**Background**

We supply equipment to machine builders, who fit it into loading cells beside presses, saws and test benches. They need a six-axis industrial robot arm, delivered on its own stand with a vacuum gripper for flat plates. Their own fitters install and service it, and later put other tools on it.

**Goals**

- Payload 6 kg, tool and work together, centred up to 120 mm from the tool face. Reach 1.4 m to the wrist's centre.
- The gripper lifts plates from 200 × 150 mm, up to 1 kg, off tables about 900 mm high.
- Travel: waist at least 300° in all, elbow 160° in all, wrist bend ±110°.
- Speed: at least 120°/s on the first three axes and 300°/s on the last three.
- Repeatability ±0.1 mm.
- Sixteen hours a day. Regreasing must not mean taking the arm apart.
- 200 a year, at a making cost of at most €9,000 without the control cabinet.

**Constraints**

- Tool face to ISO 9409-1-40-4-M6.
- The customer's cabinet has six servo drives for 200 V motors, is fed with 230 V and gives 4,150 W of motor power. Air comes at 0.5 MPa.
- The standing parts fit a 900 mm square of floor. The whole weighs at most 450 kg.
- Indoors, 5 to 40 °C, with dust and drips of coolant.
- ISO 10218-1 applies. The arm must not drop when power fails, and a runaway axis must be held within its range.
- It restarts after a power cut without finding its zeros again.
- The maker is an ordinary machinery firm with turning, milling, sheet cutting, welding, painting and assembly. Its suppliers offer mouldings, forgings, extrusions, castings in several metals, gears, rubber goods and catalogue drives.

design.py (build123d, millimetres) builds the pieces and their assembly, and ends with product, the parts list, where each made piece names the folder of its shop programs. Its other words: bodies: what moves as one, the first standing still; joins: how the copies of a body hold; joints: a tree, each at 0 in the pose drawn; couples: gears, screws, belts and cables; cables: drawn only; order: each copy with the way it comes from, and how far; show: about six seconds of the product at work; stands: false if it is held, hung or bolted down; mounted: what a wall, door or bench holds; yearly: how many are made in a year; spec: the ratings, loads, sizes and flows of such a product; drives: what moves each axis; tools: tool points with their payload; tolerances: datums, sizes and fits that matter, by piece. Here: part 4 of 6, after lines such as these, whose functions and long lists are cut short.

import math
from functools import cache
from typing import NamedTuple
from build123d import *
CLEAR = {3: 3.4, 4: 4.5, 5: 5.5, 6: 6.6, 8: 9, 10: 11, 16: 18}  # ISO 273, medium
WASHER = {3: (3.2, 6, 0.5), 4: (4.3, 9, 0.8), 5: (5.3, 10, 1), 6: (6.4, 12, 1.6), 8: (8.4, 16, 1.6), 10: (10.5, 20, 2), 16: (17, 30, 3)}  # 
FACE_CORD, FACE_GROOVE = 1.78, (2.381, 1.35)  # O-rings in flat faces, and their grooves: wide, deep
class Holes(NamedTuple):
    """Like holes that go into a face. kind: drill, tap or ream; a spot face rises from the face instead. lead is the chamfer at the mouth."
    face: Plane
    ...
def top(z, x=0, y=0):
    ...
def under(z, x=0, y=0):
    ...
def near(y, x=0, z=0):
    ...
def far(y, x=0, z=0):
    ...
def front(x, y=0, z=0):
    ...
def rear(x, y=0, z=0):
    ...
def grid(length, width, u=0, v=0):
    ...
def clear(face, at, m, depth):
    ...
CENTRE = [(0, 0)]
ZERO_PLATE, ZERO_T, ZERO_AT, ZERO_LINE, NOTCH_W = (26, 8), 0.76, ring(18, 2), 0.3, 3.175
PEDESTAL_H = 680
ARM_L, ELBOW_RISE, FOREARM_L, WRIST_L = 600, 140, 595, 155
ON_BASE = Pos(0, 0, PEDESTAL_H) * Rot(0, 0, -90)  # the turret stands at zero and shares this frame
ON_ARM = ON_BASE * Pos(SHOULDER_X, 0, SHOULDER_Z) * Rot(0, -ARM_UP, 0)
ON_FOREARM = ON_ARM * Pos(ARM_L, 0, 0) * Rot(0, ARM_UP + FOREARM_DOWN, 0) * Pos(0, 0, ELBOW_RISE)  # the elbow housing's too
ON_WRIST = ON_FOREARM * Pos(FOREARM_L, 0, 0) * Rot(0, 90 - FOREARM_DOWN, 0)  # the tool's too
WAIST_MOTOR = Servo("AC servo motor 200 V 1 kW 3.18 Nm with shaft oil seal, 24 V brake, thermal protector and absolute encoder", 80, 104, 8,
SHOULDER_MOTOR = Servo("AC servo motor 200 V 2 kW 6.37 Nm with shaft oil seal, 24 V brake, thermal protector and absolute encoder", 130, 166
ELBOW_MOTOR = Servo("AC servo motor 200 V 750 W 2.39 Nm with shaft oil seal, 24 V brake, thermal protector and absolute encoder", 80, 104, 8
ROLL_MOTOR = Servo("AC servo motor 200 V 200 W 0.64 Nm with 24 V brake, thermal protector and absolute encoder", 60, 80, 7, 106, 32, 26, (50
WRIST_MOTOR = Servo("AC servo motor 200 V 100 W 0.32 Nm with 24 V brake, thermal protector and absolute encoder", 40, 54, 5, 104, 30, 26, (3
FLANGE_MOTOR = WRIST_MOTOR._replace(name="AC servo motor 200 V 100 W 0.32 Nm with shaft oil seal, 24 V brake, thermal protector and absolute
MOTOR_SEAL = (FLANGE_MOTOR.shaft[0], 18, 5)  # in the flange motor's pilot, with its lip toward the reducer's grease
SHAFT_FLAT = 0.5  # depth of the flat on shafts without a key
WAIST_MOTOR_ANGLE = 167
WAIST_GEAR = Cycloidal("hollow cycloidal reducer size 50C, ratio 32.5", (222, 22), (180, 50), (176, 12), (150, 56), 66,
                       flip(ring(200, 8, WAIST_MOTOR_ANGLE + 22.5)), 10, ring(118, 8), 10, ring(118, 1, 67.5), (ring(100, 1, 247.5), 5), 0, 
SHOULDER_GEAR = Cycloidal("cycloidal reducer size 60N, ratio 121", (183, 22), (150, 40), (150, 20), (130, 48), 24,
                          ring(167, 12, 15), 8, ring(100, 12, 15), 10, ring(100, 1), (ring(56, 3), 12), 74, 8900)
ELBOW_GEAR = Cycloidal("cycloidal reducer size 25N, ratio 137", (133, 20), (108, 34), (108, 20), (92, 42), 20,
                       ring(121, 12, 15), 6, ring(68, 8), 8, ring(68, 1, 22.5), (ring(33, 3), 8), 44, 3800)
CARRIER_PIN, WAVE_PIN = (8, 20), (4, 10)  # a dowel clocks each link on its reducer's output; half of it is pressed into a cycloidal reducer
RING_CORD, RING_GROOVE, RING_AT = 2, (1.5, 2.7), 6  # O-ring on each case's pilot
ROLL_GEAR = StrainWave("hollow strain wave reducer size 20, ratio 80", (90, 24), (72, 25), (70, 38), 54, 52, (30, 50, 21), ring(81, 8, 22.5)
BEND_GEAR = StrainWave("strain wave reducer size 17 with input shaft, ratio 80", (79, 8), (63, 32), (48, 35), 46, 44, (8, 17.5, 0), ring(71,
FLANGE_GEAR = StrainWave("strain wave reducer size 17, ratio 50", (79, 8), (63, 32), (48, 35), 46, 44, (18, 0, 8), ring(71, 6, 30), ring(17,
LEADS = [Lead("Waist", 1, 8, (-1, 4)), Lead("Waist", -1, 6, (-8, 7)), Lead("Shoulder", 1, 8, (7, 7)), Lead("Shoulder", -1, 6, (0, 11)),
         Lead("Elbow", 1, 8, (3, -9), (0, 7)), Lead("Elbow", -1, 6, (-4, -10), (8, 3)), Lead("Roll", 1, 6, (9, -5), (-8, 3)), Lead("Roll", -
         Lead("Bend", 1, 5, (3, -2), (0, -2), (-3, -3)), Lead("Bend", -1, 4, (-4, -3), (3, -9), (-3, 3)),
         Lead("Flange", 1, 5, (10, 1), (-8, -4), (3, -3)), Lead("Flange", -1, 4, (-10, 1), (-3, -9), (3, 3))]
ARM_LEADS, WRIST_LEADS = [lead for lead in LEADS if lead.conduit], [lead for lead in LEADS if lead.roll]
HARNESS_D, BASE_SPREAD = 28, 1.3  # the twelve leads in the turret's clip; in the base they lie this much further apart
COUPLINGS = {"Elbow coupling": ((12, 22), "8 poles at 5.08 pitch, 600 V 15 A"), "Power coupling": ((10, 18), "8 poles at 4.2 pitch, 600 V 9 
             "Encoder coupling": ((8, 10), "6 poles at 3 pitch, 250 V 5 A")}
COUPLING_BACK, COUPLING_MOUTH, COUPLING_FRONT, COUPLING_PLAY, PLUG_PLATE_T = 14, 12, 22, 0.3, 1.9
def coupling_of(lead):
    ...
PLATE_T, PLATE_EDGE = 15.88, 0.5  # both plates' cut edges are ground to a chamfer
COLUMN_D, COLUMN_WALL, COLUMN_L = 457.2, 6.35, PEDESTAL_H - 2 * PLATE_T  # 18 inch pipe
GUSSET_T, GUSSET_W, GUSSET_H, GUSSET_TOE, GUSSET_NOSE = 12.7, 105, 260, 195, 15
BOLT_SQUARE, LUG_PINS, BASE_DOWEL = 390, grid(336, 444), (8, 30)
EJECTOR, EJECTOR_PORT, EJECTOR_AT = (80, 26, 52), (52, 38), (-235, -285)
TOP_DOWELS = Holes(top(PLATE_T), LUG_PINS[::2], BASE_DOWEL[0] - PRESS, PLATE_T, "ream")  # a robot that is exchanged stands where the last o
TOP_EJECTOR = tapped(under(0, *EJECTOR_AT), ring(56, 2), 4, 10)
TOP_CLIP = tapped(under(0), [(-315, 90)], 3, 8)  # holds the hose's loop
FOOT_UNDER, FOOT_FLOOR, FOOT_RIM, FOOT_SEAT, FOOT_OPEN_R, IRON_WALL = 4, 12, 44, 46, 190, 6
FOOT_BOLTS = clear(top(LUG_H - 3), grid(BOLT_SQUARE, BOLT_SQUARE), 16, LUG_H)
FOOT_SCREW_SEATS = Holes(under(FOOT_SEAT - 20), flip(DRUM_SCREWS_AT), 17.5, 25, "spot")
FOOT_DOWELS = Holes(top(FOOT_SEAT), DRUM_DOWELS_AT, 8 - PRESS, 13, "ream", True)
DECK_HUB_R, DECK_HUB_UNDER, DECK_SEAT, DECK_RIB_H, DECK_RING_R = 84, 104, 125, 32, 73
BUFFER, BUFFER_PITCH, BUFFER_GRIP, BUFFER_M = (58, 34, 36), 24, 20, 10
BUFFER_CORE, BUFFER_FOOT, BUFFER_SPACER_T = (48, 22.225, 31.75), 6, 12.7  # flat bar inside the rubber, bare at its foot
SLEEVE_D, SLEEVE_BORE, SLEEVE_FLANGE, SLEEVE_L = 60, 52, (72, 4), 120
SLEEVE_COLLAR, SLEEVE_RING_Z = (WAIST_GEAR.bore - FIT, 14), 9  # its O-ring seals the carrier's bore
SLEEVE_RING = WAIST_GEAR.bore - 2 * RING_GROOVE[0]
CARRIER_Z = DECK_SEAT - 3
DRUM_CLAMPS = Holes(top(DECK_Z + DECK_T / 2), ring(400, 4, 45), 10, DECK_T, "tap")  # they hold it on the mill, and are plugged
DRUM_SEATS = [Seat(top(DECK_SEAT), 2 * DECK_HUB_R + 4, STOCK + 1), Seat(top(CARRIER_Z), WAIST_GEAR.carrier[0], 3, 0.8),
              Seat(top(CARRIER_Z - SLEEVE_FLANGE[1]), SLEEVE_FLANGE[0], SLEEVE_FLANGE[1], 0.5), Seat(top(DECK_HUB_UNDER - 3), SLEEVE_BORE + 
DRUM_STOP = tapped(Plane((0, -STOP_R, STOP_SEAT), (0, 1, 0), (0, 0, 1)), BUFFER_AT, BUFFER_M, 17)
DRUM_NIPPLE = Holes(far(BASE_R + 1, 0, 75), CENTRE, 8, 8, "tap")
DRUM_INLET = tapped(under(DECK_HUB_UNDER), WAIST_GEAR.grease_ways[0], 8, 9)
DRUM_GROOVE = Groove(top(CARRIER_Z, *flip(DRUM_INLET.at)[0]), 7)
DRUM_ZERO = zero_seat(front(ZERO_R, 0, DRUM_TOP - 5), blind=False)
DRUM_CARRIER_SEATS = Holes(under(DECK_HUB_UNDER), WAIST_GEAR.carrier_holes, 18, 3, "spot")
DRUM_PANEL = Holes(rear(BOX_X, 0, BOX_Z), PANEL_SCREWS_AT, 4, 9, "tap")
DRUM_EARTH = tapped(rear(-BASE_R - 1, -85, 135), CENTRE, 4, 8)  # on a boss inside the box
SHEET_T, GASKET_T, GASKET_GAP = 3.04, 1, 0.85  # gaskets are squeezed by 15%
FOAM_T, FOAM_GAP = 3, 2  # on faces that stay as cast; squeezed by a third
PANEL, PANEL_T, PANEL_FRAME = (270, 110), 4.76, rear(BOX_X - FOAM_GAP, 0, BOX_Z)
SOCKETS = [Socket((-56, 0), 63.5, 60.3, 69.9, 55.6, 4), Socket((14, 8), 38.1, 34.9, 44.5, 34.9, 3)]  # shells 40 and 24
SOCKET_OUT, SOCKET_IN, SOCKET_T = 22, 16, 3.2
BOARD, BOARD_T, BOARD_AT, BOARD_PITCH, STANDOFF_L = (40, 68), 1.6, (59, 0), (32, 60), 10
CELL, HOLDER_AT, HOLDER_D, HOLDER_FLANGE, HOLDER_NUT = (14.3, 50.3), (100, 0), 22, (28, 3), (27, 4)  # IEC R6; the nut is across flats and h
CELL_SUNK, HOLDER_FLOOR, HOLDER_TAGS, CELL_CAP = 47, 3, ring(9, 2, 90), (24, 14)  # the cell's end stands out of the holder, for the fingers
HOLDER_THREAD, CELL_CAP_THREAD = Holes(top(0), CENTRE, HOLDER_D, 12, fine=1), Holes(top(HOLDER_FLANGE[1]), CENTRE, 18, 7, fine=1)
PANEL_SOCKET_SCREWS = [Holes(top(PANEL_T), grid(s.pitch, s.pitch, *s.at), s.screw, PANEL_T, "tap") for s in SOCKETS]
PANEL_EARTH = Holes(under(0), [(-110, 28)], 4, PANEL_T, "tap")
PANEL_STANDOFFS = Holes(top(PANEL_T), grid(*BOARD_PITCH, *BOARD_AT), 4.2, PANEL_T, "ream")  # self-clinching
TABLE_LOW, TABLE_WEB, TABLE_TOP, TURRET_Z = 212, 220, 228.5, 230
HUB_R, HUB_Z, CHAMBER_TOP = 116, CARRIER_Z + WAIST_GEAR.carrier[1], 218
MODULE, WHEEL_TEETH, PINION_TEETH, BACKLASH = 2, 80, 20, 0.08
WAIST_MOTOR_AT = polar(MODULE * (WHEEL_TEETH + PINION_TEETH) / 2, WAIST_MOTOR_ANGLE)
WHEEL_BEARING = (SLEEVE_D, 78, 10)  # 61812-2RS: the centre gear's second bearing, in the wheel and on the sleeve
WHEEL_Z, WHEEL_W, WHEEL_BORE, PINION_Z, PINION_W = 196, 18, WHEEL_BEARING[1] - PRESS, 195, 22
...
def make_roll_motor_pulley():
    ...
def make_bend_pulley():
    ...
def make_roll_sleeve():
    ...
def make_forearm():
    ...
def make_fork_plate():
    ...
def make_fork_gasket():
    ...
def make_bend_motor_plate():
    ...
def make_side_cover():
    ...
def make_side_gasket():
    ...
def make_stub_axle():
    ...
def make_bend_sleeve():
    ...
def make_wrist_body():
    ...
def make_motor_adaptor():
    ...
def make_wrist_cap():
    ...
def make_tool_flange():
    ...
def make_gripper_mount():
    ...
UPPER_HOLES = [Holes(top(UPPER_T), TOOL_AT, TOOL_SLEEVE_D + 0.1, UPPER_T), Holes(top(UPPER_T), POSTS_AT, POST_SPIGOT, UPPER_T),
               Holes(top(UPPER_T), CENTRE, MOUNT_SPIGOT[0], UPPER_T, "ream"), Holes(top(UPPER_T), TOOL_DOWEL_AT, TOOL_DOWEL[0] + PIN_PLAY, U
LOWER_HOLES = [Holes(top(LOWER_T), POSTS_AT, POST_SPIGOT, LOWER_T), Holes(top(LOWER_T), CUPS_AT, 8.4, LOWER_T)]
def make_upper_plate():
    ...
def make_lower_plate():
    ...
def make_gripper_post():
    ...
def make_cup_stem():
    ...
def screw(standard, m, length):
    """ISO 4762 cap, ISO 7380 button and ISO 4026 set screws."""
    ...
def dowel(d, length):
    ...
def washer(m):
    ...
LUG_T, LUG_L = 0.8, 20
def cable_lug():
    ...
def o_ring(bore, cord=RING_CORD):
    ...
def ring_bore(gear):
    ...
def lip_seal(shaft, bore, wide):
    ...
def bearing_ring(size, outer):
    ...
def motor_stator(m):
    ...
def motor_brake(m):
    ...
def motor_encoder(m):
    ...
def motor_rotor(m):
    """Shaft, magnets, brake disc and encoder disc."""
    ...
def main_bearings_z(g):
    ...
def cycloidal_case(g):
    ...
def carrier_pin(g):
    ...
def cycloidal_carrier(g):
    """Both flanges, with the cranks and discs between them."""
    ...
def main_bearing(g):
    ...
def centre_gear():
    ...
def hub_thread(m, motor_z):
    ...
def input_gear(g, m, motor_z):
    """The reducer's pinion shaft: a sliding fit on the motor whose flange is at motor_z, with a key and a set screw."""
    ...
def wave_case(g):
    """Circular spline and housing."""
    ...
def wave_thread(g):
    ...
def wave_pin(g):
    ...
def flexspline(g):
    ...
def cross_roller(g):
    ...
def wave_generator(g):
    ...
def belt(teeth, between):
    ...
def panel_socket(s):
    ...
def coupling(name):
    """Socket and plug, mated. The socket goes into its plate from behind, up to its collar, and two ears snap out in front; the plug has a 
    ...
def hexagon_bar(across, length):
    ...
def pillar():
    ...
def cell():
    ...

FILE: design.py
def cell_holder():
    """Its flange seats on z = 0, and the cell stands on the contact in its floor."""
    r, bore, (flange, face), back = HOLDER_D / 2, CELL[0] / 2 + 0.35, HOLDER_FLANGE, -CELL_SUNK + HOLDER_FLANGE[1]
    thread, mouth, end = -HOLDER_THREAD.depth, CELL_CAP_THREAD.d / 2, back - HOLDER_FLOOR
    with BuildPart() as part:
        add(spun([(0, end), (r - 1, end, 1), (r - 1, thread), (r, thread), (r, 0), (flange / 2, 0), (flange / 2, face, 0.5), (mouth, face), (mouth, face - CELL_CAP_THREAD.depth - 1),
                  (bore, face - CELL_CAP_THREAD.depth - 1, 0.5), (bore, back), (0, back)]))
        with Locations(*[(u, v, end) for u, v in HOLDER_TAGS]):
            Box(2.8, 0.8, 6, align=DOWN)
    return part.part


def holder_nut():
    with BuildPart() as part:
        hexagon_bar(*HOLDER_NUT)
        Cylinder(HOLDER_D / 2, 3 * HOLDER_NUT[1], mode=Mode.SUBTRACT)
    return part.part


def cell_cap():
    """It seats on the holder's flange, and its contact on the cell's plus."""
    r, bore, thread, face, top_z = CELL_CAP[0] / 2, CELL[0] / 2 + 0.35, CELL_CAP_THREAD.d / 2, HOLDER_FLANGE[1], HOLDER_FLANGE[1] + CELL_CAP[1]
    tip, plus = face - CELL_CAP_THREAD.depth, face - CELL_SUNK + CELL[1]
    return spun([(0, plus), (bore, plus), (bore, tip), (thread, tip, 0.5), (thread, face), (r, face), (r, top_z, 1), (0, top_z)])


def grommet(bore, leads):
    """Slit, so that it goes round finished leads; squeezed in its bore, it grips them. Its rim stands on z = 0."""
    r, long, rim = bore / 2, 8, 2
    return turned_piece([(0, -long), (r + 0.15, -long, 0.8), (r + 0.15, 0), (r + 2, 0), (r + 2, rim), (0, rim)], *(Holes(top(rim), [at], d, long + rim) for d, at in leads))


CLAMP_FOOT = ARM_INNER - ARM_WALL - CONDUIT_Y
CLAMP_THREAD = Holes(under(0), CENTRE, 6, 14, "tap")


def conduit_clamp():
    """Hinged; drawn shut."""
    with BuildPart() as part:
        Box(16, 20, CLAMP_FOOT, align=UP)
        with Locations(front(0, 0, CLAMP_FOOT)):
            Cylinder(CONDUIT_D / 2 + 3, 16)
            Cylinder(CONDUIT_D / 2, 16, mode=Mode.SUBTRACT)
        machine(CLAMP_THREAD)
    return part.part


GREASE_TUBE, GREASE_THREAD, GREASE_L = 4, Holes(top(0), CENTRE, 8, 8), 16


def grease_fitting(nipple):
    """The nipple takes the tube at its thread's end, and the union at its head."""
    r, end = GREASE_TUBE / 2, -GREASE_THREAD.depth
    head = [(2.5, 4), (2.5, 9), (3.25, 11), (2, GREASE_L - 2), (1, GREASE_L - 2), (1, end), (r, end), (r, -GREASE_L), (3.2, -GREASE_L), (3.2, end)] if nipple else \
           [(4.5, 4), (4.5, GREASE_L, 0.8), (r, GREASE_L), (r, 4), (1.5, 4), (1.5, end)]
    with BuildPart() as part:
        with BuildSketch():
            RegularPolygon(5.5, 6, major_radius=False)
            Circle(2.5, mode=Mode.SUBTRACT)
        extrude(amount=4)
        add(spun([(4, end, 0.6), (4, 4), *head]))
    return part.part


FITTING_THREAD, GLAND_THREAD = 11, 8


def conduit_fitting():
    """Open right through, for the arm's couplings; a split grommet then closes it round the leads."""
    r, mouth, bore = FITTING_D / 2, CONDUIT_D / 2 + 0.5, FITTING_BORE / 2
    return turned_piece([(bore, -FITTING_THREAD, 0.5), (16, -FITTING_THREAD, 0.8), (16, 0), (r + 1, 0), (r + 1, 8, 1), (r - 1, 8), (r - 1, 32), (r - 2.5, 32), (r - 2.5, 36), (r, 36, 1),
                         (r, 46, 1), (r - 2, 46), (r - 2, 50), (r, 50, 1), (r, FITTING_L, 2), (mouth, FITTING_L), (mouth, 22), (bore, 10)])


def gland():
    """Its two halves close round a lead whose plug has gone through the tapped hole; drawn shut, with its seam."""
    with BuildPart() as part:
        hexagon_bar(36, 7)
        add(spun([(0, -GLAND_THREAD), (16, -GLAND_THREAD, 0.8), (16, 0), (17, 0), (17, 18, 2), (8, 18), (8, 20), (0, 20)]))
        Cylinder(4.2, 60, mode=Mode.SUBTRACT)
        with Locations(top(17)):
            Box(40, 0.4, 4, align=UP, mode=Mode.SUBTRACT)
    return part.part


def clip_eye(d):
    return 0, -d / 2 - 5, d / 2 + 3


def p_clip(d):
    with BuildPart() as part:
        Cylinder(4.3, 3, align=UP)
        with Locations((0, 0, 1.4)):
            Box(8, -clip_eye(d)[1], 1.6, align=(Align.CENTER, Align.MAX, Align.MIN))
        with Locations(front(*clip_eye(d))):
            Cylinder(d / 2 + 1.5, 8)
            Cylinder(d / 2, 8, mode=Mode.SUBTRACT)
        Cylinder(CLEAR[3] / 2, 8, mode=Mode.SUBTRACT)
    return part.part


def ejector():
    with BuildPart() as part:
        extrude(oblong(*EJECTOR[:2], 3), EJECTOR[2])
        with Locations(front(0, 0, EJECTOR_PORT[1])):
            Cylinder(7, 2 * EJECTOR_PORT[0])
        machine(clear(top(EJECTOR[2]), TOP_EJECTOR.at, 4, EJECTOR[2]))
    return part.part


def push_fitting():
    r, high = PUSH_FITTING[0] / 2, PUSH_FITTING[1]
    return spun([(4, 0), (r, 0, 0.4), (r, high - 4, 0.8), (r - 1.5, high - 4), (r - 1.5, high - 2), (r - 0.5, high - 2), (r - 0.5, high), (TUBE_D / 2 + 0.1, high),
                 (TUBE_D / 2 + 0.1, 12), (STEM_BORE / 2, 12), (STEM_BORE / 2, 10), (4, 10)])


def distributor():
    """The hose goes in at z = 0, and the four tubes leave the other end."""
    r, long = DISTRIBUTOR[0] / 2, DISTRIBUTOR[1]
    return turned_piece([(HOSE_D / 2 + 0.1, 0), (7, 0, 0.8), (7, 12), (r, 18), (r, long, 1), (0, long), (0, 22), (HOSE_D / 2 + 0.1, 22)],
                        Holes(top(long), grid(TUBE_D + 1, TUBE_D + 1), TUBE_D + 0.2, 16))


def suction_cup():
    neck, barb = STEM_NECK[0] / 2 - 0.15, STEM_BARB[0] / 2
    return spun([(neck, 0), (neck + 3.7, 0), (neck + 3.7, CUP_H - 5), (CUP_D / 2, CUP_H - 0.6), (CUP_D / 2, CUP_H), (CUP_D / 2 - 1, CUP_H), (neck, CUP_H - 5),
                 (neck, STEM_BARB[1]), (barb, STEM_NECK[1] + 0.5), (barb, STEM_NECK[1]), (neck, STEM_NECK[1])])


# ================================================================ where things stand

ON_FLOOR = Rot(0, 0, -90)
TOP_PLATE_AT = ON_FLOOR * Pos(0, 0, PEDESTAL_H - PLATE_T)
PANEL_AT = ON_BASE * PANEL_FRAME.location
BOARD_PLACE = PANEL_AT * under(PANEL_T - STANDOFF_L, *BOARD_AT).location
WAIST_GEAR_AT = ON_BASE * under(HUB_Z).location
WHEEL_AT = ON_BASE * Pos(0, 0, WHEEL_Z) * Rot(0, 0, WAIST_MOTOR_ANGLE)
PINION_TURN = WAIST_MOTOR_ANGLE + 180 + 180 / PINION_TEETH  # a gap faces the wheel's tooth
PINION_AT = ON_BASE * Pos(*WAIST_MOTOR_AT, PINION_Z) * Rot(0, 0, PINION_TURN)
WAIST_MOTOR_PLACE = ON_BASE * under(TURRET_Z, *WAIST_MOTOR_AT).location * Rot(0, 0, -90)
SHOULDER_GEAR_AT, SHOULDER_CARRIER_AT = ON_BASE * SHOULDER_NEAR.location, ON_ARM * near(SHOULDER_SEAT).location
SHOULDER_MOTOR_Z, ELBOW_MOTOR_Z = SHOULDER_SEAT - SHOULDER_MOTOR_Y, ELBOW_SEAT - ELBOW_MOTOR_Y
SHOULDER_INPUT_AT = SHOULDER_GEAR_AT * Rot(0, 0, 180)
SHOULDER_MOTOR_PLACE = SHOULDER_INPUT_AT * Pos(0, 0, SHOULDER_MOTOR_Z)
ELBOW_GEAR_AT, ELBOW_CARRIER_AT = ON_FOREARM * ELBOW_NEAR.location, ON_ARM * near(ELBOW_SEAT, ARM_L).location
ELBOW_INPUT_AT = ELBOW_GEAR_AT * Rot(0, 0, -90)
ELBOW_MOTOR_PLACE = ELBOW_INPUT_AT * Pos(0, 0, ELBOW_MOTOR_Z)
HUB_THREADS = {"Shoulder": hub_thread(SHOULDER_MOTOR, SHOULDER_MOTOR_Z), "Elbow": hub_thread(ELBOW_MOTOR, ELBOW_MOTOR_Z)}
ROLL_GEAR_AT = ON_FOREARM * front(ROLL_X).location
ROLL_MOTOR_PLACE = ON_FOREARM * front(ROLL_MOTOR_X, 0, ROLL_MOTOR_Z).location
ROLL_PULLEYS_AT = [ON_FOREARM * rear(ROLL_PULLEY_X + PULLEY_L + 1).location, ON_FOREARM * front(ROLL_PULLEY_X, 0, ROLL_MOTOR_Z).location]
BEND_GEAR_AT = ON_FOREARM * far(-POCKET_Y - BEND_GEAR.flange[1], FOREARM_L).location
BEND_OUTPUT_AT = ON_WRIST * far(-POCKET_Y - BEND_GEAR.flange[1]).location
BEND_PLATE_PLACE = ON_FOREARM * near(-POCKET_Y, BEND_MOTOR_X).location
BEND_MOTOR_PLACE = BEND_PLATE_PLACE * Rot(0, 0, 90)
BEND_PULLEYS_AT = [BEND_GEAR_AT * Pos(0, 0, -BEND_GEAR.shaft[1]), BEND_MOTOR_PLACE * Pos(0, 0, -BEND_PULLEY_Y - POCKET_Y)]
FLANGE_GEAR_AT, FLANGE_AT = ON_WRIST * front(FLANGE_GEAR_X).location, ON_WRIST * front(FLANGE_X).location
ADAPTOR_AT = ON_WRIST * front(ADAPTOR_X).location
FLANGE_MOTOR_PLACE = ADAPTOR_AT * Rot(0, 0, -90)
HOOD_AT, LID_AT = ON_BASE * HOOD.offset(GASKET_GAP).location, ON_FOREARM * Pos(LID_X, 0, LID_Z + GASKET_GAP)
HOOD_PLUG_PLATE_AT, LID_PLUG_PLATE_AT = ON_BASE * TURRET_PILLARS.face.offset(PILLAR[1]).location, ON_FOREARM * ELBOW_PLUG_PLATE.face.location
HOOD_COUPLINGS = {lead: HOOD_PLUG_PLATE_AT * Pos(at) for lead, at in HOOD_PLUGS_AT.items()}
LID_COUPLINGS = {lead: LID_PLUG_PLATE_AT * Pos(at) for lead, at in LID_PLUGS_AT.items()}
COUPLINGS_AT = {name: [(body, place) for body, places in (("turret", HOOD_COUPLINGS), ("elbow housing", LID_COUPLINGS)) for lead, place in places.items() if coupling_of(lead) == name]
                for name in COUPLINGS}
CONDUIT_GROMMETS_AT = [ON_BASE * far(TURRET_NEAR + FITTING_THREAD, *TURRET_FITTING_AT).location * Rot(0, 0, 180), ON_FOREARM * far(PAD_Y + FITTING_THREAD, *ELBOW_FITTING_AT).location]
HOLDER_PLACE = PANEL_AT * Pos(*HOLDER_AT, PANEL_T)
HARNESS_CLIP_AT, LOOP_CLIP_AT = ON_BASE * TURRET_CLIP.places()[0] * Rot(0, 0, -90), ON_FOREARM * FOREARM_LOOP.places()[0]
CLAMPS_AT = [ON_ARM * place * Rot(180, 0, 0) for place in ARM_CONDUIT.places(-ARM_WALL)]
DECK_GROMMET_AT = ON_BASE * under(DECK_HUB_UNDER - 2).location
ROLL_GROMMET_X, BEND_SLEEVE_AT = ROLL_FACE + ROLL_SLEEVE_FLANGE[1] + ROLL_SLEEVE_NOSE, ON_WRIST * far(BEARING_FLOOR).location
GROMMETS_AT = [ON_FOREARM * ELBOW_GROMMET.face.location, ON_FOREARM * front(ROLL_GROMMET_X).location, BEND_SLEEVE_AT * Pos(0, 0, BEND_SLEEVE_L) * Rot(0, 0, 180)]
WHEEL_BEARING_AT = ON_BASE * Pos(0, 0, WHEEL_Z + WHEEL_W - WHEEL_BEARING[2])
CARRIERS_AT = [(WAIST_GEAR_AT, WAIST_GEAR), (SHOULDER_CARRIER_AT, SHOULDER_GEAR), (ELBOW_CARRIER_AT, ELBOW_GEAR)]
ZEROS = [(ON_BASE, DRUM_ZERO[1]), (ON_BASE, TABLE_ZERO[1]), (ON_BASE, TURRET_ZERO[1]), (ON_ARM, ARM_ZERO[1]), (ON_WRIST * front(WRIST_END).location, CAP_ZERO[1])]
UNION_AT, NIPPLE_AT = ON_BASE * DRUM_INLET.places()[0], ON_BASE * DRUM_NIPPLE.places()[0]
UPPER_AT, LOWER_AT = ON_WRIST * front(UPPER_X).location, ON_WRIST * front(LOWER_X).location
BUFFERS_AT = [ON_BASE * DRUM_STOP.face.location, *(ON_BASE * place for place in TURRET_BUFFERS), ON_ARM * ARM_BUFFER.offset(BUFFER_SPACER_T).location,
              ON_ARM * ARM_BACK_STOP.face.location]
SLEEVE_AT = ON_BASE * Pos(0, 0, CARRIER_Z - SLEEVE_FLANGE[1])
EARTHS_AT = [PANEL_AT * PANEL_EARTH.places()[0], ON_BASE * DRUM_EARTH.places()[0]]
HOSE_TIE_AT = ON_BASE * Plane((-89, -250, 276), x_dir=(-0.72, -0.66, 0), z_dir=(0.66, -0.72, -0.2)).location * Rot(0, 0, 45)
FITTING_TIE_AT = ON_BASE * Plane((-116, -205, 279), z_dir=(0.38, -0.92, 0.05)).location
WRAP_TIE_AT = ON_ARM * Plane((-15, -172, -15), x_dir=(0.2, -0.8, 0), z_dir=(0.8, 0.2, 0.56)).location * Rot(0, 0, 65)
DISTRIBUTOR_AT = HOSE_TIE_AT * Pos((CONDUIT_D + DISTRIBUTOR[0]) / 2, 0, -21) * Rot(0, 0, -45)
POST_SEATS = [UPPER_AT * under(0, u, v).location for u, v in POSTS_AT] + [LOWER_AT * place for place in LOWER_HOLES[0].places()]
EJECTOR_PLACE, HOSE_CLIP_AT = TOP_PLATE_AT * TOP_EJECTOR.face.location, TOP_PLATE_AT * TOP_CLIP.places()[0] * Rot(0, 0, -90)


def on(frame, holes, lift=0.0):
    return [frame * place for place in holes.places(lift)]


def motor_screws(frame, m):
    return [frame * under(-m.flange, u, v).location for u, v in m.holes]


def face_ring(frame, groove):
    return frame * groove.face.offset(-FACE_GROOVE[1] / 2).location * o_ring(groove.d, FACE_CORD)


def earthed(places, m):
    """A cover's first screw lies on a serrated washer, which bites through the paint."""
    return [places[0] * Pos(0, 0, WASHER[m][2]), *places[1:]]


def pulley_lock(frame, teeth, bore, length):
    return frame * front(bore / 2 - SHAFT_FLAT + length, 0, pulley_screw(teeth, bore).face.origin.Z).location


CAP, ROUND, SET = "ISO4762", "ISO7380", "ISO4026"
OVER_GASKET = GASKET_GAP + SHEET_T
HOOD_HEADS, LID_HEADS = on(ON_BASE, TURRET_HOOD, OVER_GASKET), on(ON_FOREARM, ELBOW_LID, OVER_GASKET)
FAR_COVER_HEADS = on(ON_FOREARM, FOREARM_COVERS[1], GASKET_GAP + COVER_GRIP)
# Cap screws are class 12.9; those of the shoulder's and the elbow's carriers lie on hard washers, at 45 and 28 kN.
# The arm's screws go in with thread locker, and plugs and screws in through holes with thread sealant; so does the waist carrier's face.
# The gripper's go in dry, as thread locker crazes acrylic: M6 at 5 N m, M5 at 3 N m, and the stems, on PTFE tape, at 1 N m.
# name: body, standard, thread, length, places
SCREWS = {
    "Base bolt": ("base", CAP, 16, 40, on(ON_BASE, FOOT_BOLTS, WASHER[16][2])),
    "Hose clip screw": ("base", CAP, 3, 8, on(TOP_PLATE_AT, TOP_CLIP, 3)),
    "Ejector screw": ("base", CAP, 4, 60, on(TOP_PLATE_AT, TOP_EJECTOR, EJECTOR[2])),
    "Foot screw": ("base", CAP, 10, 35, on(ON_BASE, FOOT_SCREW_SEATS)),
    "Waist carrier screw": ("base", CAP, 10, 35, on(ON_BASE, DRUM_CARRIER_SEATS)),
    "Waist buffer screw": ("base", CAP, BUFFER_M, 35, on(ON_BASE, DRUM_STOP, BUFFER_GRIP)),
    "Deck plug": ("base", SET, 10, 8, on(ON_BASE, DRUM_CLAMPS)),
    "Drum zero screw": ("base", ROUND, 3, 6, on(*ZEROS[0], ZERO_T)),
    "Panel screw": ("base", ROUND, 4, 16, on(ON_BASE, DRUM_PANEL, FOAM_GAP + PANEL_T)),
    "Power socket screw": ("base", ROUND, 4, 8, on(PANEL_AT, PANEL_SOCKET_SCREWS[0], SOCKET_T)),
    "Socket screw": ("base", ROUND, 3, 8, on(PANEL_AT, PANEL_SOCKET_SCREWS[1], SOCKET_T)),

    "Earth screw": ("base", CAP, 4, 6, on(PANEL_AT, PANEL_EARTH, WASHER[4][2] + LUG_T)),
    "Drum earth screw": ("base", CAP, 4, 8, on(ON_BASE, DRUM_EARTH, WASHER[4][2] + LUG_T)),
    "Board screw": ("base", ROUND, 3, 6, [BOARD_PLACE * Pos(u, v, BOARD_T) for u, v in grid(*BOARD_PITCH)]),
    "Wheel screw": ("waist wheel", CAP, 5, 20, on(WHEEL_AT, WHEEL_SCREW_SEATS)),
    "Waist pinion screw": ("waist rotor", SET, 5, 6, on(PINION_AT, PINION_SCREW, 6 - (PINION_HUB[0] - PINION_BORE) / 2)),
    "Waist case screw": ("turret", CAP, 10, 40, on(ON_BASE, TABLE_CASE, WAIST_GEAR.flange[1])),
    "Waist motor screw": ("turret", CAP, 6, 20, motor_screws(WAIST_MOTOR_PLACE, WAIST_MOTOR)),
    "Waist grease plug": ("turret", SET, 8, 6, on(ON_BASE, TABLE_OUTLET)),
    "Stop pin screw": ("turret", CAP, 6, 16, on(ON_BASE, TABLE_PIN_SCREWS, STOP_FLANGE[1])),
    "Turret zero screw": ("turret", ROUND, 3, 6, on(*ZEROS[1], ZERO_T) + on(*ZEROS[2], ZERO_T)),
    "Turntable plug": ("turret", SET, 8, 8, on(ON_BASE, TABLE_CLAMPS)),
    "Turret screw": ("turret", CAP, 10, 35, on(ON_BASE, TABLE_SCREW_SEATS)),
    "Shoulder case screw": ("turret", CAP, 8, 35, on(ON_BASE, TURRET_CASE, SHOULDER_GEAR.flange[1])),
    "Shoulder motor screw": ("turret", CAP, 8, 25, motor_screws(SHOULDER_MOTOR_PLACE, SHOULDER_MOTOR)),
    "Shoulder gear screw": ("shoulder rotor", SET, 6, 6, on(SHOULDER_INPUT_AT, HUB_THREADS["Shoulder"], -1)),
    "Shoulder grease plug": ("turret", SET, 8, 10, on(ON_BASE, TURRET_PLUGS)),
    "Shoulder buffer screw": ("turret", CAP, BUFFER_M, 35, [p for holes in TURRET_STOPS for p in on(ON_BASE, holes, BUFFER_GRIP)]),
    "Transport screw": ("turret", CAP, 8, 10, on(ON_BASE, TURRET_NEAR_CLAMPS) + on(ON_BASE, TURRET_FAR_CLAMPS)),
    "Hood screw": ("turret", ROUND, 5, 12, earthed(HOOD_HEADS, 5)),
    "Hood plate screw": ("turret", CAP, 4, 8, on(ON_BASE, TURRET_PILLARS, PILLAR[1] + PLUG_PLATE_T)),
    "Harness clip screw": ("turret", CAP, 3, 10, on(ON_BASE, TURRET_CLIP, 3)),
    "Shoulder carrier screw": ("upper arm", CAP, 10, 40, on(ON_ARM, ARM_SCREW_SEATS[0], WASHER[10][2])),
    "Elbow carrier screw": ("upper arm", CAP, 8, 30, on(ON_ARM, ARM_SCREW_SEATS[1], WASHER[8][2])),
    "Elbow buffer screw": ("upper arm", CAP, BUFFER_M, 50, on(ON_ARM, ARM_STOP, BUFFER_SPACER_T + BUFFER_GRIP)),
    "Back buffer screw": ("upper arm", CAP, BUFFER_M, 40, on(ON_ARM, ARM_BACK_STOP, BUFFER_GRIP)),
    "Conduit clamp screw": ("upper arm", ROUND, 6, 20, on(ON_ARM, ARM_CONDUIT)),
    "Inlet plug": ("upper arm", SET, 8, 10, [ON_ARM * near(e.floor - 2, e.x).location for e in ARM_ENDS]),
    "Arm zero screw": ("upper arm", ROUND, 3, 6, on(*ZEROS[3], ZERO_T)),
    "Arm plug": ("upper arm", SET, 6, 8, [p for holes in ARM_CLAMPS for p in on(ON_ARM, holes)]),
    "Elbow case screw": ("elbow housing", CAP, 6, 30, on(ON_FOREARM, ELBOW_CASE, ELBOW_GEAR.flange[1])),
    "Elbow motor screw": ("elbow housing", CAP, 6, 20, motor_screws(ELBOW_MOTOR_PLACE, ELBOW_MOTOR)),
    "Elbow gear screw": ("elbow rotor", SET, 6, 6, on(ELBOW_INPUT_AT, HUB_THREADS["Elbow"], -1)),
    "Elbow grease plug": ("elbow housing", SET, 8, 10, on(ON_FOREARM, ELBOW_PLUGS)),
    "Elbow plug": ("elbow housing", SET, 6, 6, [p for holes in ELBOW_CLAMPS for p in on(ON_FOREARM, holes)]),
    "Nose screw": ("elbow housing", CAP, 6, 20, on(ON_FOREARM, NOSE_SCREW_SEATS)),
    "Roll case screw": ("elbow housing", CAP, 4, 35, on(ON_FOREARM, NOSE_CASE, ROLL_GEAR.flange[1])),
    "Roll motor screw": ("elbow housing", CAP, 5, 12, motor_screws(ROLL_MOTOR_PLACE, ROLL_MOTOR)),
    "Spacer screw": ("elbow housing", CAP, 5, 20, on(ON_FOREARM, NOSE_SLOT_SEATS, WASHER[5][2])),
    "Roll plate screw": ("elbow housing", CAP, 5, 12, [ROLL_MOTOR_PLACE * under(0, y, z).location for y, z in SPACERS_AT]),
    "Lid screw": ("elbow housing", ROUND, 4, 10, earthed(LID_HEADS, 4)),
    "Lid plate screw": ("elbow housing", CAP, 4, 8, on(ON_FOREARM, ELBOW_PLUG_PLATE, PLUG_PLATE_T)),
    "Roll pulley screw": ("roll input", SET, 4, 5, [pulley_lock(ROLL_PULLEYS_AT[0], ROLL_TEETH, ROLL_GEAR.shaft[0], 5)]),
    "Roll motor pulley screw": ("roll rotor", SET, 4, 10, [pulley_lock(ROLL_PULLEYS_AT[1], ROLL_TEETH, ROLL_MOTOR.shaft[0], 10)]),
    "Forearm screw": ("forearm", CAP, 4, 20, on(ROLL_GEAR_AT, wave_thread(ROLL_GEAR), ROLL_FLANGE_T)),
    "Fork plate screw": ("forearm", ROUND, 4, 10, on(ON_FOREARM, FOREARM_FORK, FOAM_GAP + FORK_PLATE_T)),
    "Bend case screw": ("forearm", CAP, 4, 16, on(ON_FOREARM, FOREARM_CASES[0], BEND_GEAR.flange[1])),
    "Stub axle screw": ("forearm", CAP, 4, 12, on(ON_FOREARM, FOREARM_CASES[1], STUB_FLANGE_T)),
    "Bend motor screw": ("forearm", CAP, 3, 8, motor_screws(BEND_MOTOR_PLACE, WRIST_MOTOR)),
    "Bend plate screw": ("forearm", CAP, 4, 10, on(ON_FOREARM, FOREARM_PLATE, SHEET_T)),
    "Near cover screw": ("forearm", CAP, 3, 12, on(ON_FOREARM, FOREARM_COVERS[0], GASKET_GAP + COVER_GRIP)),
    "Far cover screw": ("forearm", CAP, 3, 12, earthed(FAR_COVER_HEADS, 3)),
    "Loop clip screw": ("forearm", CAP, 3, 8, on(ON_FOREARM, FOREARM_LOOP, 3)),
    "Clip screw": ("forearm", CAP, 3, 8, on(ON_FOREARM, FOREARM_CLIPS, 3)),
    "Bend pulley screw": ("bend input", SET, 4, 6, [pulley_lock(BEND_PULLEYS_AT[0], BEND_TEETH, BEND_GEAR.shaft[0], 6)]),
    "Bend motor pulley screw": ("bend rotor", SET, 4, 6, [pulley_lock(BEND_PULLEYS_AT[1], BEND_TEETH, WRIST_MOTOR.shaft[0], 6)]),
    "Wrist screw": ("wrist", CAP, 4, 16, on(BEND_OUTPUT_AT, wave_thread(BEND_GEAR), WRIST_WALL_Y - BEND_FACE)),
    "Flange motor screw": ("wrist", CAP, 3, 10, motor_screws(FLANGE_MOTOR_PLACE, FLANGE_MOTOR)),
    "Hub screw": ("flange rotor", CAP, 3, 8, [FLANGE_GEAR_AT * Pos(0, 0, HUB_END + HUB_END_T)]),
    "Output plug": ("tool", SET, 8, 8, on(FLANGE_GEAR_AT, OUTPUT_PLUG, -0.5)),
    "Flange case screw": ("wrist", CAP, 4, 25, on(ON_WRIST, WRIST_CASE, ADAPTOR_T + FLANGE_GEAR.flange[1])),
    "Cap screw": ("wrist", CAP, 3, 25, on(ON_WRIST, WRIST_CAP, CAP_L)),
    "Cap zero screw": ("wrist", ROUND, 3, 6, on(*ZEROS[4], ZERO_T)),
    "Flange screw": ("tool", CAP, 4, 20, on(FLANGE_GEAR_AT, wave_thread(FLANGE_GEAR), FLANGE_WEB)),
    "Tool screw": ("tool", CAP, 6, 35, on(UPPER_AT, UPPER_HOLES[0], WASHER[6][2])),
    "Upper post screw": ("tool", CAP, 5, 12, [place * Pos(0, 0, WASHER[5][2]) for place in POST_SEATS[:4]]),
    "Lower post screw": ("tool", CAP, 5, 12, [place * Pos(0, 0, WASHER[5][2]) for place in POST_SEATS[4:]]),
}


def screws(name):
    _, standard, m, length, places = SCREWS[name]
    return [place * screw(standard, m, length) for place in places]


if __name__ == "__main__":
    gusset, buffer, buffer_core, side_gasket, side_cover = make_gusset(), make_buffer(), make_buffer_core(), make_side_gasket(), make_side_cover()
    bend_pulley, post, stem, base_gasket, zero_plate = make_bend_pulley(), make_gripper_post(), make_cup_stem(), make_base_gasket(), make_zero_plate()
    thick_buffer = make_thick_buffer()
    assembly = Compound(children=[
        ON_FLOOR * make_floor_plate(),  # Floor plate-1
        ON_FLOOR * Pos(0, 0, PLATE_T) * make_column(),  # Column-1
        *[Rot(0, 0, 90 * k) * near(GUSSET_T / 2, COLUMN_D / 2, PLATE_T).location * gusset for k in range(4)],  # Gusset
        TOP_PLATE_AT * make_top_plate(),  # Top plate-1
        EJECTOR_PLACE * ejector(),  # Ejector-1
        HOSE_CLIP_AT * p_clip(HOSE_D),  # Hose clip-1
        ON_BASE * make_base_foot(),  # Base foot-1
        ON_BASE * make_base_drum(),  # Base drum-1
        *[place * dowel(8, 24) for place in on(ON_BASE, FOOT_DOWELS, -12)],  # Foot dowel
        *[place * dowel(*BASE_DOWEL) for place in on(TOP_PLATE_AT, TOP_DOWELS, -12)],  # Base dowel
        *[ON_BASE * Pos(0, 0, z) * base_gasket for z in (FOOT_RIM, 0)],  # Base gasket
        *[frame * holes.face.location * zero_plate for frame, holes in ZEROS],  # Zero plate
        DECK_GROMMET_AT * grommet(DRUM_SEATS[3].d, [(lead.d, (BASE_SPREAD * lead.waist[0], -BASE_SPREAD * lead.waist[1])) for lead in LEADS]),  # Deck grommet-1
        *[place * grommet(LEAD_BORE, [(lead.d, lead.roll) for lead in WRIST_LEADS]) for place in GROMMETS_AT],  # Lead grommet
        *[place * grommet(FITTING_BORE, [(lead.d, lead.conduit) for lead in ARM_LEADS]) for place in CONDUIT_GROMMETS_AT],  # Conduit grommet
        NIPPLE_AT * grease_fitting(True),  # Grease nipple-1
        UNION_AT * grease_fitting(False),  # Grease union-1
        face_ring(ON_BASE, DRUM_GROOVE),  # Inlet O-ring-1
        *[on(frame, carrier_pin(g), -CARRIER_PIN[1] / 2)[0] * dowel(*CARRIER_PIN) for frame, g in CARRIERS_AT],  # Carrier dowel
        *[on(frame, wave_pin(g), -WAVE_PIN[1] / 2)[0] * dowel(*WAVE_PIN) for frame, g in ((ROLL_GEAR_AT, ROLL_GEAR), (BEND_OUTPUT_AT, BEND_GEAR))],  # Output dowel
        *[place * washer(16) for place in on(ON_BASE, FOOT_BOLTS)],  # Base washer
        *[place * buffer_core for place in BUFFERS_AT],  # Buffer core
        *[place * buffer for place in BUFFERS_AT[1:3]],  # Buffer
        *[place * thick_buffer for place in BUFFERS_AT[:1] + BUFFERS_AT[3:]],  # Thick buffer
        ON_ARM * ARM_BUFFER.location * make_buffer_spacer(),  # Buffer spacer-1
        PANEL_AT * Pos(0, 0, -FOAM_GAP) * make_connector_gasket(),  # Connector gasket-1
        PANEL_AT * make_connector_plate(),  # Connector plate-1
        PANEL_AT * Pos(*SOCKETS[0].at, PANEL_T) * panel_socket(SOCKETS[0]),  # Power socket-1
        PANEL_AT * Pos(*SOCKETS[1].at, PANEL_T) * panel_socket(SOCKETS[1]),  # Encoder socket-1
        *[place * washer(4) for place in EARTHS_AT + LID_HEADS[:1]],  # Earth lock washer
        HOOD_HEADS[0] * washer(5),  # Hood lock washer-1
        FAR_COVER_HEADS[0] * washer(3),  # Cover lock washer-1
        *[place * Pos(0, 0, WASHER[4][2]) * cable_lug() for place in EARTHS_AT],  # Earth lug
        *[place * Rot(180, 0, 0) * tube(3, 4.2, 0, STANDOFF_L) for place in on(PANEL_AT, PANEL_STANDOFFS)],  # Standoff
        BOARD_PLACE * make_battery_board(),  # Battery board-1
        HOLDER_PLACE * cell_holder(),  # Cell holder-1
        HOLDER_PLACE * under(-PANEL_T).location * holder_nut(),  # Holder nut-1
        HOLDER_PLACE * Pos(0, 0, HOLDER_FLANGE[1] - CELL_SUNK) * cell(),  # Cell-1
        HOLDER_PLACE * cell_cap(),  # Cell cap-1
        SLEEVE_AT * make_waist_sleeve(),  # Waist sleeve-1
        SLEEVE_AT * Pos(0, 0, SLEEVE_RING_Z) * o_ring(SLEEVE_RING),  # Sleeve O-ring-1
        WAIST_GEAR_AT * cycloidal_case(WAIST_GEAR),  # Waist reducer case-1
        WAIST_GEAR_AT * cycloidal_carrier(WAIST_GEAR),  # Waist reducer carrier-1
        *[WAIST_GEAR_AT * Pos(0, 0, z) * main_bearing(WAIST_GEAR) for z in main_bearings_z(WAIST_GEAR)],  # Waist main bearing
        WAIST_GEAR_AT * Pos(0, 0, -RING_AT) * o_ring(ring_bore(WAIST_GEAR)),  # Waist O-ring-1
        WAIST_GEAR_AT * Rot(0, 0, -WAIST_MOTOR_ANGLE) * centre_gear(),  # Waist centre gear-1
        WHEEL_AT * make_waist_wheel(),  # Waist wheel-1
        WHEEL_BEARING_AT * bearing_ring(WHEEL_BEARING, False),  # Wheel bearing inner ring-1
        WHEEL_BEARING_AT * bearing_ring(WHEEL_BEARING, True),  # Wheel bearing outer ring-1
        PINION_AT * make_waist_pinion(),  # Waist pinion-1
        WAIST_MOTOR_PLACE * Pos(0, 0, FACE_GROOVE[1] / 2) * o_ring(TABLE_GROOVE.d, FACE_CORD),  # Waist motor O-ring-1
        WAIST_MOTOR_PLACE * motor_stator(WAIST_MOTOR),  # Waist motor stator-1
        WAIST_MOTOR_PLACE * motor_brake(WAIST_MOTOR),  # Waist motor brake-1
        WAIST_MOTOR_PLACE * motor_encoder(WAIST_MOTOR),  # Waist motor encoder-1
        WAIST_MOTOR_PLACE * Rot(0, 0, 90 - PINION_TURN) * motor_rotor(WAIST_MOTOR),  # Waist motor rotor-1
        ON_BASE * make_turntable(),  # Turntable-1
        ON_BASE * Pos(0, 0, CHAMBER_TOP) * lip_seal(*WAIST_SEAL),  # Waist seal-1
        ON_BASE * TABLE_PIN_FLAT.face.location * make_stop_pin(),  # Stop pin-1
        *[place * dowel(8, 24) for place in on(ON_BASE, TABLE_DOWELS, -12)],  # Turret dowel
        ON_BASE * make_turret(),  # Turret-1
        HOOD_AT * Pos(0, 0, -GASKET_GAP) * make_turret_gasket(),  # Turret gasket-1
        HOOD_AT * make_turret_cover(),  # Turret cover-1
        *[place * pillar() for place in on(ON_BASE, TURRET_PILLARS)],  # Pillar
        HOOD_PLUG_PLATE_AT * make_turret_plug_plate(),  # Turret plug plate-1
        LID_PLUG_PLATE_AT * make_elbow_plug_plate(),  # Elbow plug plate-1
        *[place * coupling("Elbow coupling") for _, place in COUPLINGS_AT["Elbow coupling"]],  # Elbow coupling
        *[place * coupling("Power coupling") for _, place in COUPLINGS_AT["Power coupling"]],  # Power coupling
        *[place * coupling("Encoder coupling") for _, place in COUPLINGS_AT["Encoder coupling"]],  # Encoder coupling
        HARNESS_CLIP_AT * p_clip(HARNESS_D),  # Harness clip-1
        *[place * conduit_fitting() for place in on(ON_BASE, TURRET_FITTING) + on(ON_FOREARM, ELBOW_FITTING)],  # Conduit fitting
        *[place * gland() for place in on(ON_BASE, TURRET_GLANDS) + on(ON_FOREARM, ELBOW_GLANDS)],  # Gland
        SHOULDER_GEAR_AT * cycloidal_case(SHOULDER_GEAR),  # Shoulder reducer case-1
        SHOULDER_CARRIER_AT * cycloidal_carrier(SHOULDER_GEAR),  # Shoulder reducer carrier-1
        *[SHOULDER_GEAR_AT * Pos(0, 0, z) * main_bearing(SHOULDER_GEAR) for z in main_bearings_z(SHOULDER_GEAR)],  # Shoulder main bearing
        SHOULDER_GEAR_AT * Pos(0, 0, -RING_AT) * o_ring(ring_bore(SHOULDER_GEAR)),  # Shoulder O-ring-1

        SHOULDER_INPUT_AT * input_gear(SHOULDER_GEAR, SHOULDER_MOTOR, SHOULDER_MOTOR_Z),  # Shoulder input gear-1
        SHOULDER_MOTOR_PLACE * Pos(0, 0, FACE_GROOVE[1] / 2) * o_ring(TURRET_GROOVE.d, FACE_CORD),  # Shoulder motor O-ring-1
        SHOULDER_MOTOR_PLACE * motor_stator(SHOULDER_MOTOR),  # Shoulder motor stator-1
        SHOULDER_MOTOR_PLACE * motor_brake(SHOULDER_MOTOR),  # Shoulder motor brake-1
        SHOULDER_MOTOR_PLACE * motor_encoder(SHOULDER_MOTOR),  # Shoulder motor encoder-1
        SHOULDER_MOTOR_PLACE * motor_rotor(SHOULDER_MOTOR),  # Shoulder motor rotor-1
        ON_ARM * make_upper_arm(),  # Upper arm-1
        face_ring(ON_ARM, ARM_GROOVES[0]),  # Shoulder carrier O-ring-1
        face_ring(ON_ARM, ARM_GROOVES[1]),  # Elbow carrier O-ring-1
        *[place * washer(10) for place in on(ON_ARM, ARM_SCREW_SEATS[0])],  # Shoulder washer
        *[place * washer(8) for place in on(ON_ARM, ARM_SCREW_SEATS[1])],  # Elbow washer
        *[place * conduit_clamp() for place in CLAMPS_AT],  # Conduit clamp
        ELBOW_GEAR_AT * cycloidal_case(ELBOW_GEAR),  # Elbow reducer case-1
        ELBOW_CARRIER_AT * cycloidal_carrier(ELBOW_GEAR),  # Elbow reducer carrier-1
        *[ELBOW_GEAR_AT * Pos(0, 0, z) * main_bearing(ELBOW_GEAR) for z in main_bearings_z(ELBOW_GEAR)],  # Elbow main bearing
        ELBOW_GEAR_AT * Pos(0, 0, -RING_AT) * o_ring(ring_bore(ELBOW_GEAR)),  # Elbow O-ring-1
        ELBOW_INPUT_AT * input_gear(ELBOW_GEAR, ELBOW_MOTOR, ELBOW_MOTOR_Z),  # Elbow input gear-1
        ELBOW_MOTOR_PLACE * Pos(0, 0, FACE_GROOVE[1] / 2) * o_ring(ELBOW_GROOVE.d, FACE_CORD),  # Elbow motor O-ring-1
        ELBOW_MOTOR_PLACE * motor_stator(ELBOW_MOTOR),  # Elbow motor stator-1
        ELBOW_MOTOR_PLACE * motor_brake(ELBOW_MOTOR),  # Elbow motor brake-1
        ELBOW_MOTOR_PLACE * motor_encoder(ELBOW_MOTOR),  # Elbow motor encoder-1
        ELBOW_MOTOR_PLACE * motor_rotor(ELBOW_MOTOR),  # Elbow motor rotor-1
        ON_FOREARM * make_elbow_housing(),  # Elbow housing-1
        LID_AT * Pos(0, 0, -GASKET_GAP) * make_elbow_gasket(),  # Elbow gasket-1
        LID_AT * make_elbow_cover(),  # Elbow cover-1
        *[place * dowel(6, 16) for place in on(ON_FOREARM, ELBOW_DOWELS, -8.5)],  # Nose dowel
        ON_FOREARM * make_elbow_nose(),  # Elbow nose-1
        ROLL_GEAR_AT * wave_case(ROLL_GEAR),  # Roll circular spline-1
        ROLL_GEAR_AT * cross_roller(ROLL_GEAR),  # Roll cross roller bearing-1
        ROLL_GEAR_AT * flexspline(ROLL_GEAR),  # Roll flexspline-1
        ROLL_GEAR_AT * wave_generator(ROLL_GEAR),  # Roll wave generator-1
        ROLL_MOTOR_PLACE * motor_stator(ROLL_MOTOR),  # Roll motor stator-1
        ROLL_MOTOR_PLACE * motor_brake(ROLL_MOTOR),  # Roll motor brake-1
        ROLL_MOTOR_PLACE * motor_encoder(ROLL_MOTOR),  # Roll motor encoder-1
        ROLL_MOTOR_PLACE * motor_rotor(ROLL_MOTOR),  # Roll motor rotor-1
        ROLL_MOTOR_PLACE * make_roll_motor_plate(),  # Roll motor plate-1
        *[place * make_motor_spacer() for place in on(ROLL_MOTOR_PLACE, ROLL_PLATE_SPACERS)],  # Motor spacer
        *[place * washer(5) for place in on(ON_FOREARM, NOSE_SLOT_SEATS)],  # Spacer washer
        ROLL_PULLEYS_AT[0] * make_roll_pulley(),  # Roll pulley-1
        ROLL_PULLEYS_AT[1] * make_roll_motor_pulley(),  # Roll motor pulley-1
        ON_FOREARM * front(ROLL_PULLEY_X + (PULLEY_L + 1) / 2, 0, ROLL_MOTOR_Z / 2).location * Rot(0, 0, 90) * belt(ROLL_TEETH, -ROLL_MOTOR_Z),  # Roll belt-1
        ON_FOREARM * rear(ROLL_FACE + ROLL_SLEEVE_FLANGE[1]).location * make_roll_sleeve(),  # Roll sleeve-1
        ON_FOREARM * make_forearm(),  # Forearm-1
        ON_FOREARM * front(FORK_ROOT).location * make_fork_gasket(),  # Fork gasket-1
        ON_FOREARM * front(FORK_ROOT + FOAM_GAP).location * make_fork_plate(),  # Fork plate-1
        *[ON_FOREARM * side.location * side_gasket for side in SIDES],  # Side gasket
        *[ON_FOREARM * side.offset(GASKET_GAP).location * side_cover for side in SIDES],  # Side cover
        *[place * p_clip(GREY_D) for place in on(ON_FOREARM, FOREARM_CLIPS)],  # Conduit clip
        BEND_GEAR_AT * wave_case(BEND_GEAR),  # Bend circular spline-1
        BEND_GEAR_AT * cross_roller(BEND_GEAR),  # Bend cross roller bearing-1
        BEND_OUTPUT_AT * flexspline(BEND_GEAR),  # Bend flexspline-1
        BEND_GEAR_AT * wave_generator(BEND_GEAR),  # Bend wave generator-1
        BEND_MOTOR_PLACE * motor_stator(WRIST_MOTOR),  # Bend motor stator-1
        BEND_MOTOR_PLACE * motor_brake(WRIST_MOTOR),  # Bend motor brake-1
        BEND_MOTOR_PLACE * motor_encoder(WRIST_MOTOR),  # Bend motor encoder-1
        BEND_MOTOR_PLACE * motor_rotor(WRIST_MOTOR),  # Bend motor rotor-1
        BEND_PLATE_PLACE * make_bend_motor_plate(),  # Bend motor plate-1
        *[place * bend_pulley for place in BEND_PULLEYS_AT],  # Bend pulley
        ON_FOREARM * near(BEND_PULLEY_Y - PULLEY_L / 2, (BEND_MOTOR_X + FOREARM_L) / 2).location * belt(BEND_TEETH, FOREARM_L - BEND_MOTOR_X),  # Bend belt-1
        ON_FOREARM * far(POCKET_Y, FOREARM_L).location * make_stub_axle(),  # Stub axle-1
        ON_WRIST * far(BEARING_Y).location * bearing_ring(BEARING, False),  # Wrist bearing inner ring-1
        ON_WRIST * far(BEARING_Y).location * bearing_ring(BEARING, True),  # Wrist bearing outer ring-1
        BEND_SLEEVE_AT * make_bend_sleeve(),  # Bend sleeve-1
        LOOP_CLIP_AT * p_clip(LOOP_D),  # Loop clip-1
        ON_WRIST * make_wrist_body(),  # Wrist body-1
        ADAPTOR_AT * make_motor_adaptor(),  # Motor adaptor-1
        *[face_ring(ADAPTOR_AT, groove) for groove in ADAPTOR_GROOVES],  # Adaptor O-ring
        FLANGE_MOTOR_PLACE * under(FLANGE_MOTOR.pilot[1]).location * lip_seal(*MOTOR_SEAL),  # Flange motor seal-1
        FLANGE_GEAR_AT * wave_case(FLANGE_GEAR),  # Flange circular spline-1
        FLANGE_GEAR_AT * cross_roller(FLANGE_GEAR),  # Flange cross roller bearing-1
        FLANGE_GEAR_AT * flexspline(FLANGE_GEAR),  # Flange flexspline-1
        FLANGE_GEAR_AT * Rot(0, 0, -90) * wave_generator(FLANGE_GEAR),  # Flange wave generator-1
        FLANGE_MOTOR_PLACE * motor_stator(FLANGE_MOTOR),  # Flange motor stator-1
        FLANGE_MOTOR_PLACE * motor_brake(FLANGE_MOTOR),  # Flange motor brake-1
        FLANGE_MOTOR_PLACE * motor_encoder(FLANGE_MOTOR),  # Flange motor encoder-1
        FLANGE_MOTOR_PLACE * motor_rotor(FLANGE_MOTOR),  # Flange motor rotor-1
        ON_WRIST * front(WRIST_END).location * make_wrist_cap(),  # Wrist cap-1
        ON_WRIST * front(WRIST_END + CAP_L - FLANGE_SEAL[2]).location * lip_seal(*FLANGE_SEAL),  # Flange seal-1
        on(FLANGE_GEAR_AT, OUTPUT_PIN, -6)[0] * dowel(5, 12),  # Flange pin-1
        FLANGE_AT * make_tool_flange(),  # Tool flange-1
        on(FLANGE_AT, FLANGE_DOWEL, -8)[0] * dowel(*TOOL_DOWEL),  # Tool dowel-1
        ON_WRIST * front(WRIST_L).location * make_gripper_mount(),  # Gripper mount-1
        UPPER_AT * make_upper_plate(),  # Upper plate-1
        *[place * post for place in on(UPPER_AT, UPPER_HOLES[1])],  # Gripper post
        LOWER_AT * make_lower_plate(),  # Lower plate-1
        *[place * stem for place in on(LOWER_AT, LOWER_HOLES[1], WASHER[8][2])],  # Cup stem
        *[LOWER_AT * Pos(u, v, z) * washer(8) for z in (LOWER_T, -WASHER[8][2]) for u, v in CUPS_AT],  # Stem washer
        *[LOWER_AT * under(-WASHER[8][2], u, v).location * push_fitting() for u, v in CUPS_AT],  # Push fitting
        *[LOWER_AT * Pos(u, v, CUPS_Z) * suction_cup() for u, v in CUPS_AT],  # Suction cup
        *[UPPER_AT * Pos(u, v) * tube(CLEAR[6], TOOL_SLEEVE_D, 0, UPPER_T) for u, v in TOOL_AT],  # Tool sleeve
        DISTRIBUTOR_AT * distributor(),  # Distributor-1
        *[place * washer(6) for place in on(UPPER_AT, UPPER_HOLES[0])],  # Tool washer
        *[place * washer(5) for place in POST_SEATS],  # Post washer
        *screws("Base bolt"),  # Base bolt
        *screws("Hose clip screw"),  # Hose clip screw
        *screws("Ejector screw"),  # Ejector screw
        *screws("Foot screw"),  # Foot screw
        *screws("Waist carrier screw"),  # Waist carrier screw
        *screws("Waist buffer screw"),  # Waist buffer screw
        *screws("Deck plug"),  # Deck plug
        *screws("Drum zero screw"),  # Drum zero screw
        *screws("Panel screw"),  # Panel screw
        *screws("Power socket screw"),  # Power socket screw
        *screws("Socket screw"),  # Socket screw
        *screws("Earth screw"),  # Earth screw
        *screws("Drum earth screw"),  # Drum earth screw
        *screws("Board screw"),  # Board screw
        *screws("Wheel screw"),  # Wheel screw
        *screws("Waist pinion screw"),  # Waist pinion screw
        *screws("Waist case screw"),  # Waist case screw
        *screws("Waist motor screw"),  # Waist motor screw
        *screws("Waist grease plug"),  # Waist grease plug
        *screws("Stop pin screw"),  # Stop pin screw
        *screws("Turret zero screw"),  # Turret zero screw
        *screws("Turntable plug"),  # Turntable plug
        *screws("Turret screw"),  # Turret screw
        *screws("Shoulder case screw"),  # Shoulder case screw
        *screws("Shoulder motor screw"),  # Shoulder motor screw
        *screws("Shoulder gear screw"),  # Shoulder gear screw
        *screws("Shoulder grease plug"),  # Shoulder grease plug
        *screws("Shoulder buffer screw"),  # Shoulder buffer screw
        *screws("Transport screw"),  # Transport screw
        *screws("Hood screw"),  # Hood screw
        *screws("Hood plate screw"),  # Hood plate screw
        *screws("Harness clip screw"),  # Harness clip screw
        *screws("Shoulder carrier screw"),  # Shoulder carrier screw
        *screws("Elbow carrier screw"),  # Elbow carrier screw
        *screws("Elbow buffer screw"),  # Elbow buffer screw
        *screws("Back buffer screw"),  # Back buffer screw
        *screws("Conduit clamp screw"),  # Conduit clamp screw
        *screws("Inlet plug"),  # Inlet plug
        *screws("Arm zero screw"),  # Arm zero screw
        *screws("Arm plug"),  # Arm plug
        *screws("Elbow case screw"),  # Elbow case screw
        *screws("Elbow motor screw"),  # Elbow motor screw
        *screws("Elbow gear screw"),  # Elbow gear screw
        *screws("Elbow grease plug"),  # Elbow grease plug
        *screws("Elbow plug"),  # Elbow plug
        *screws("Nose screw"),  # Nose screw
        *screws("Roll case screw"),  # Roll case screw
        *screws("Roll motor screw"),  # Roll motor screw
        *screws("Spacer screw"),  # Spacer screw
        *screws("Roll plate screw"),  # Roll plate screw
        *screws("Lid screw"),  # Lid screw
        *screws("Lid plate screw"),  # Lid plate screw
        *screws("Roll pulley screw"),  # Roll pulley screw
        *screws("Roll motor pulley screw"),  # Roll motor pulley screw
        *screws("Forearm screw"),  # Forearm screw
        *screws("Fork plate screw"),  # Fork plate screw
        *screws("Bend case screw"),  # Bend case screw
        *screws("Stub axle screw"),  # Stub axle screw
        *screws("Bend motor screw"),  # Bend motor screw
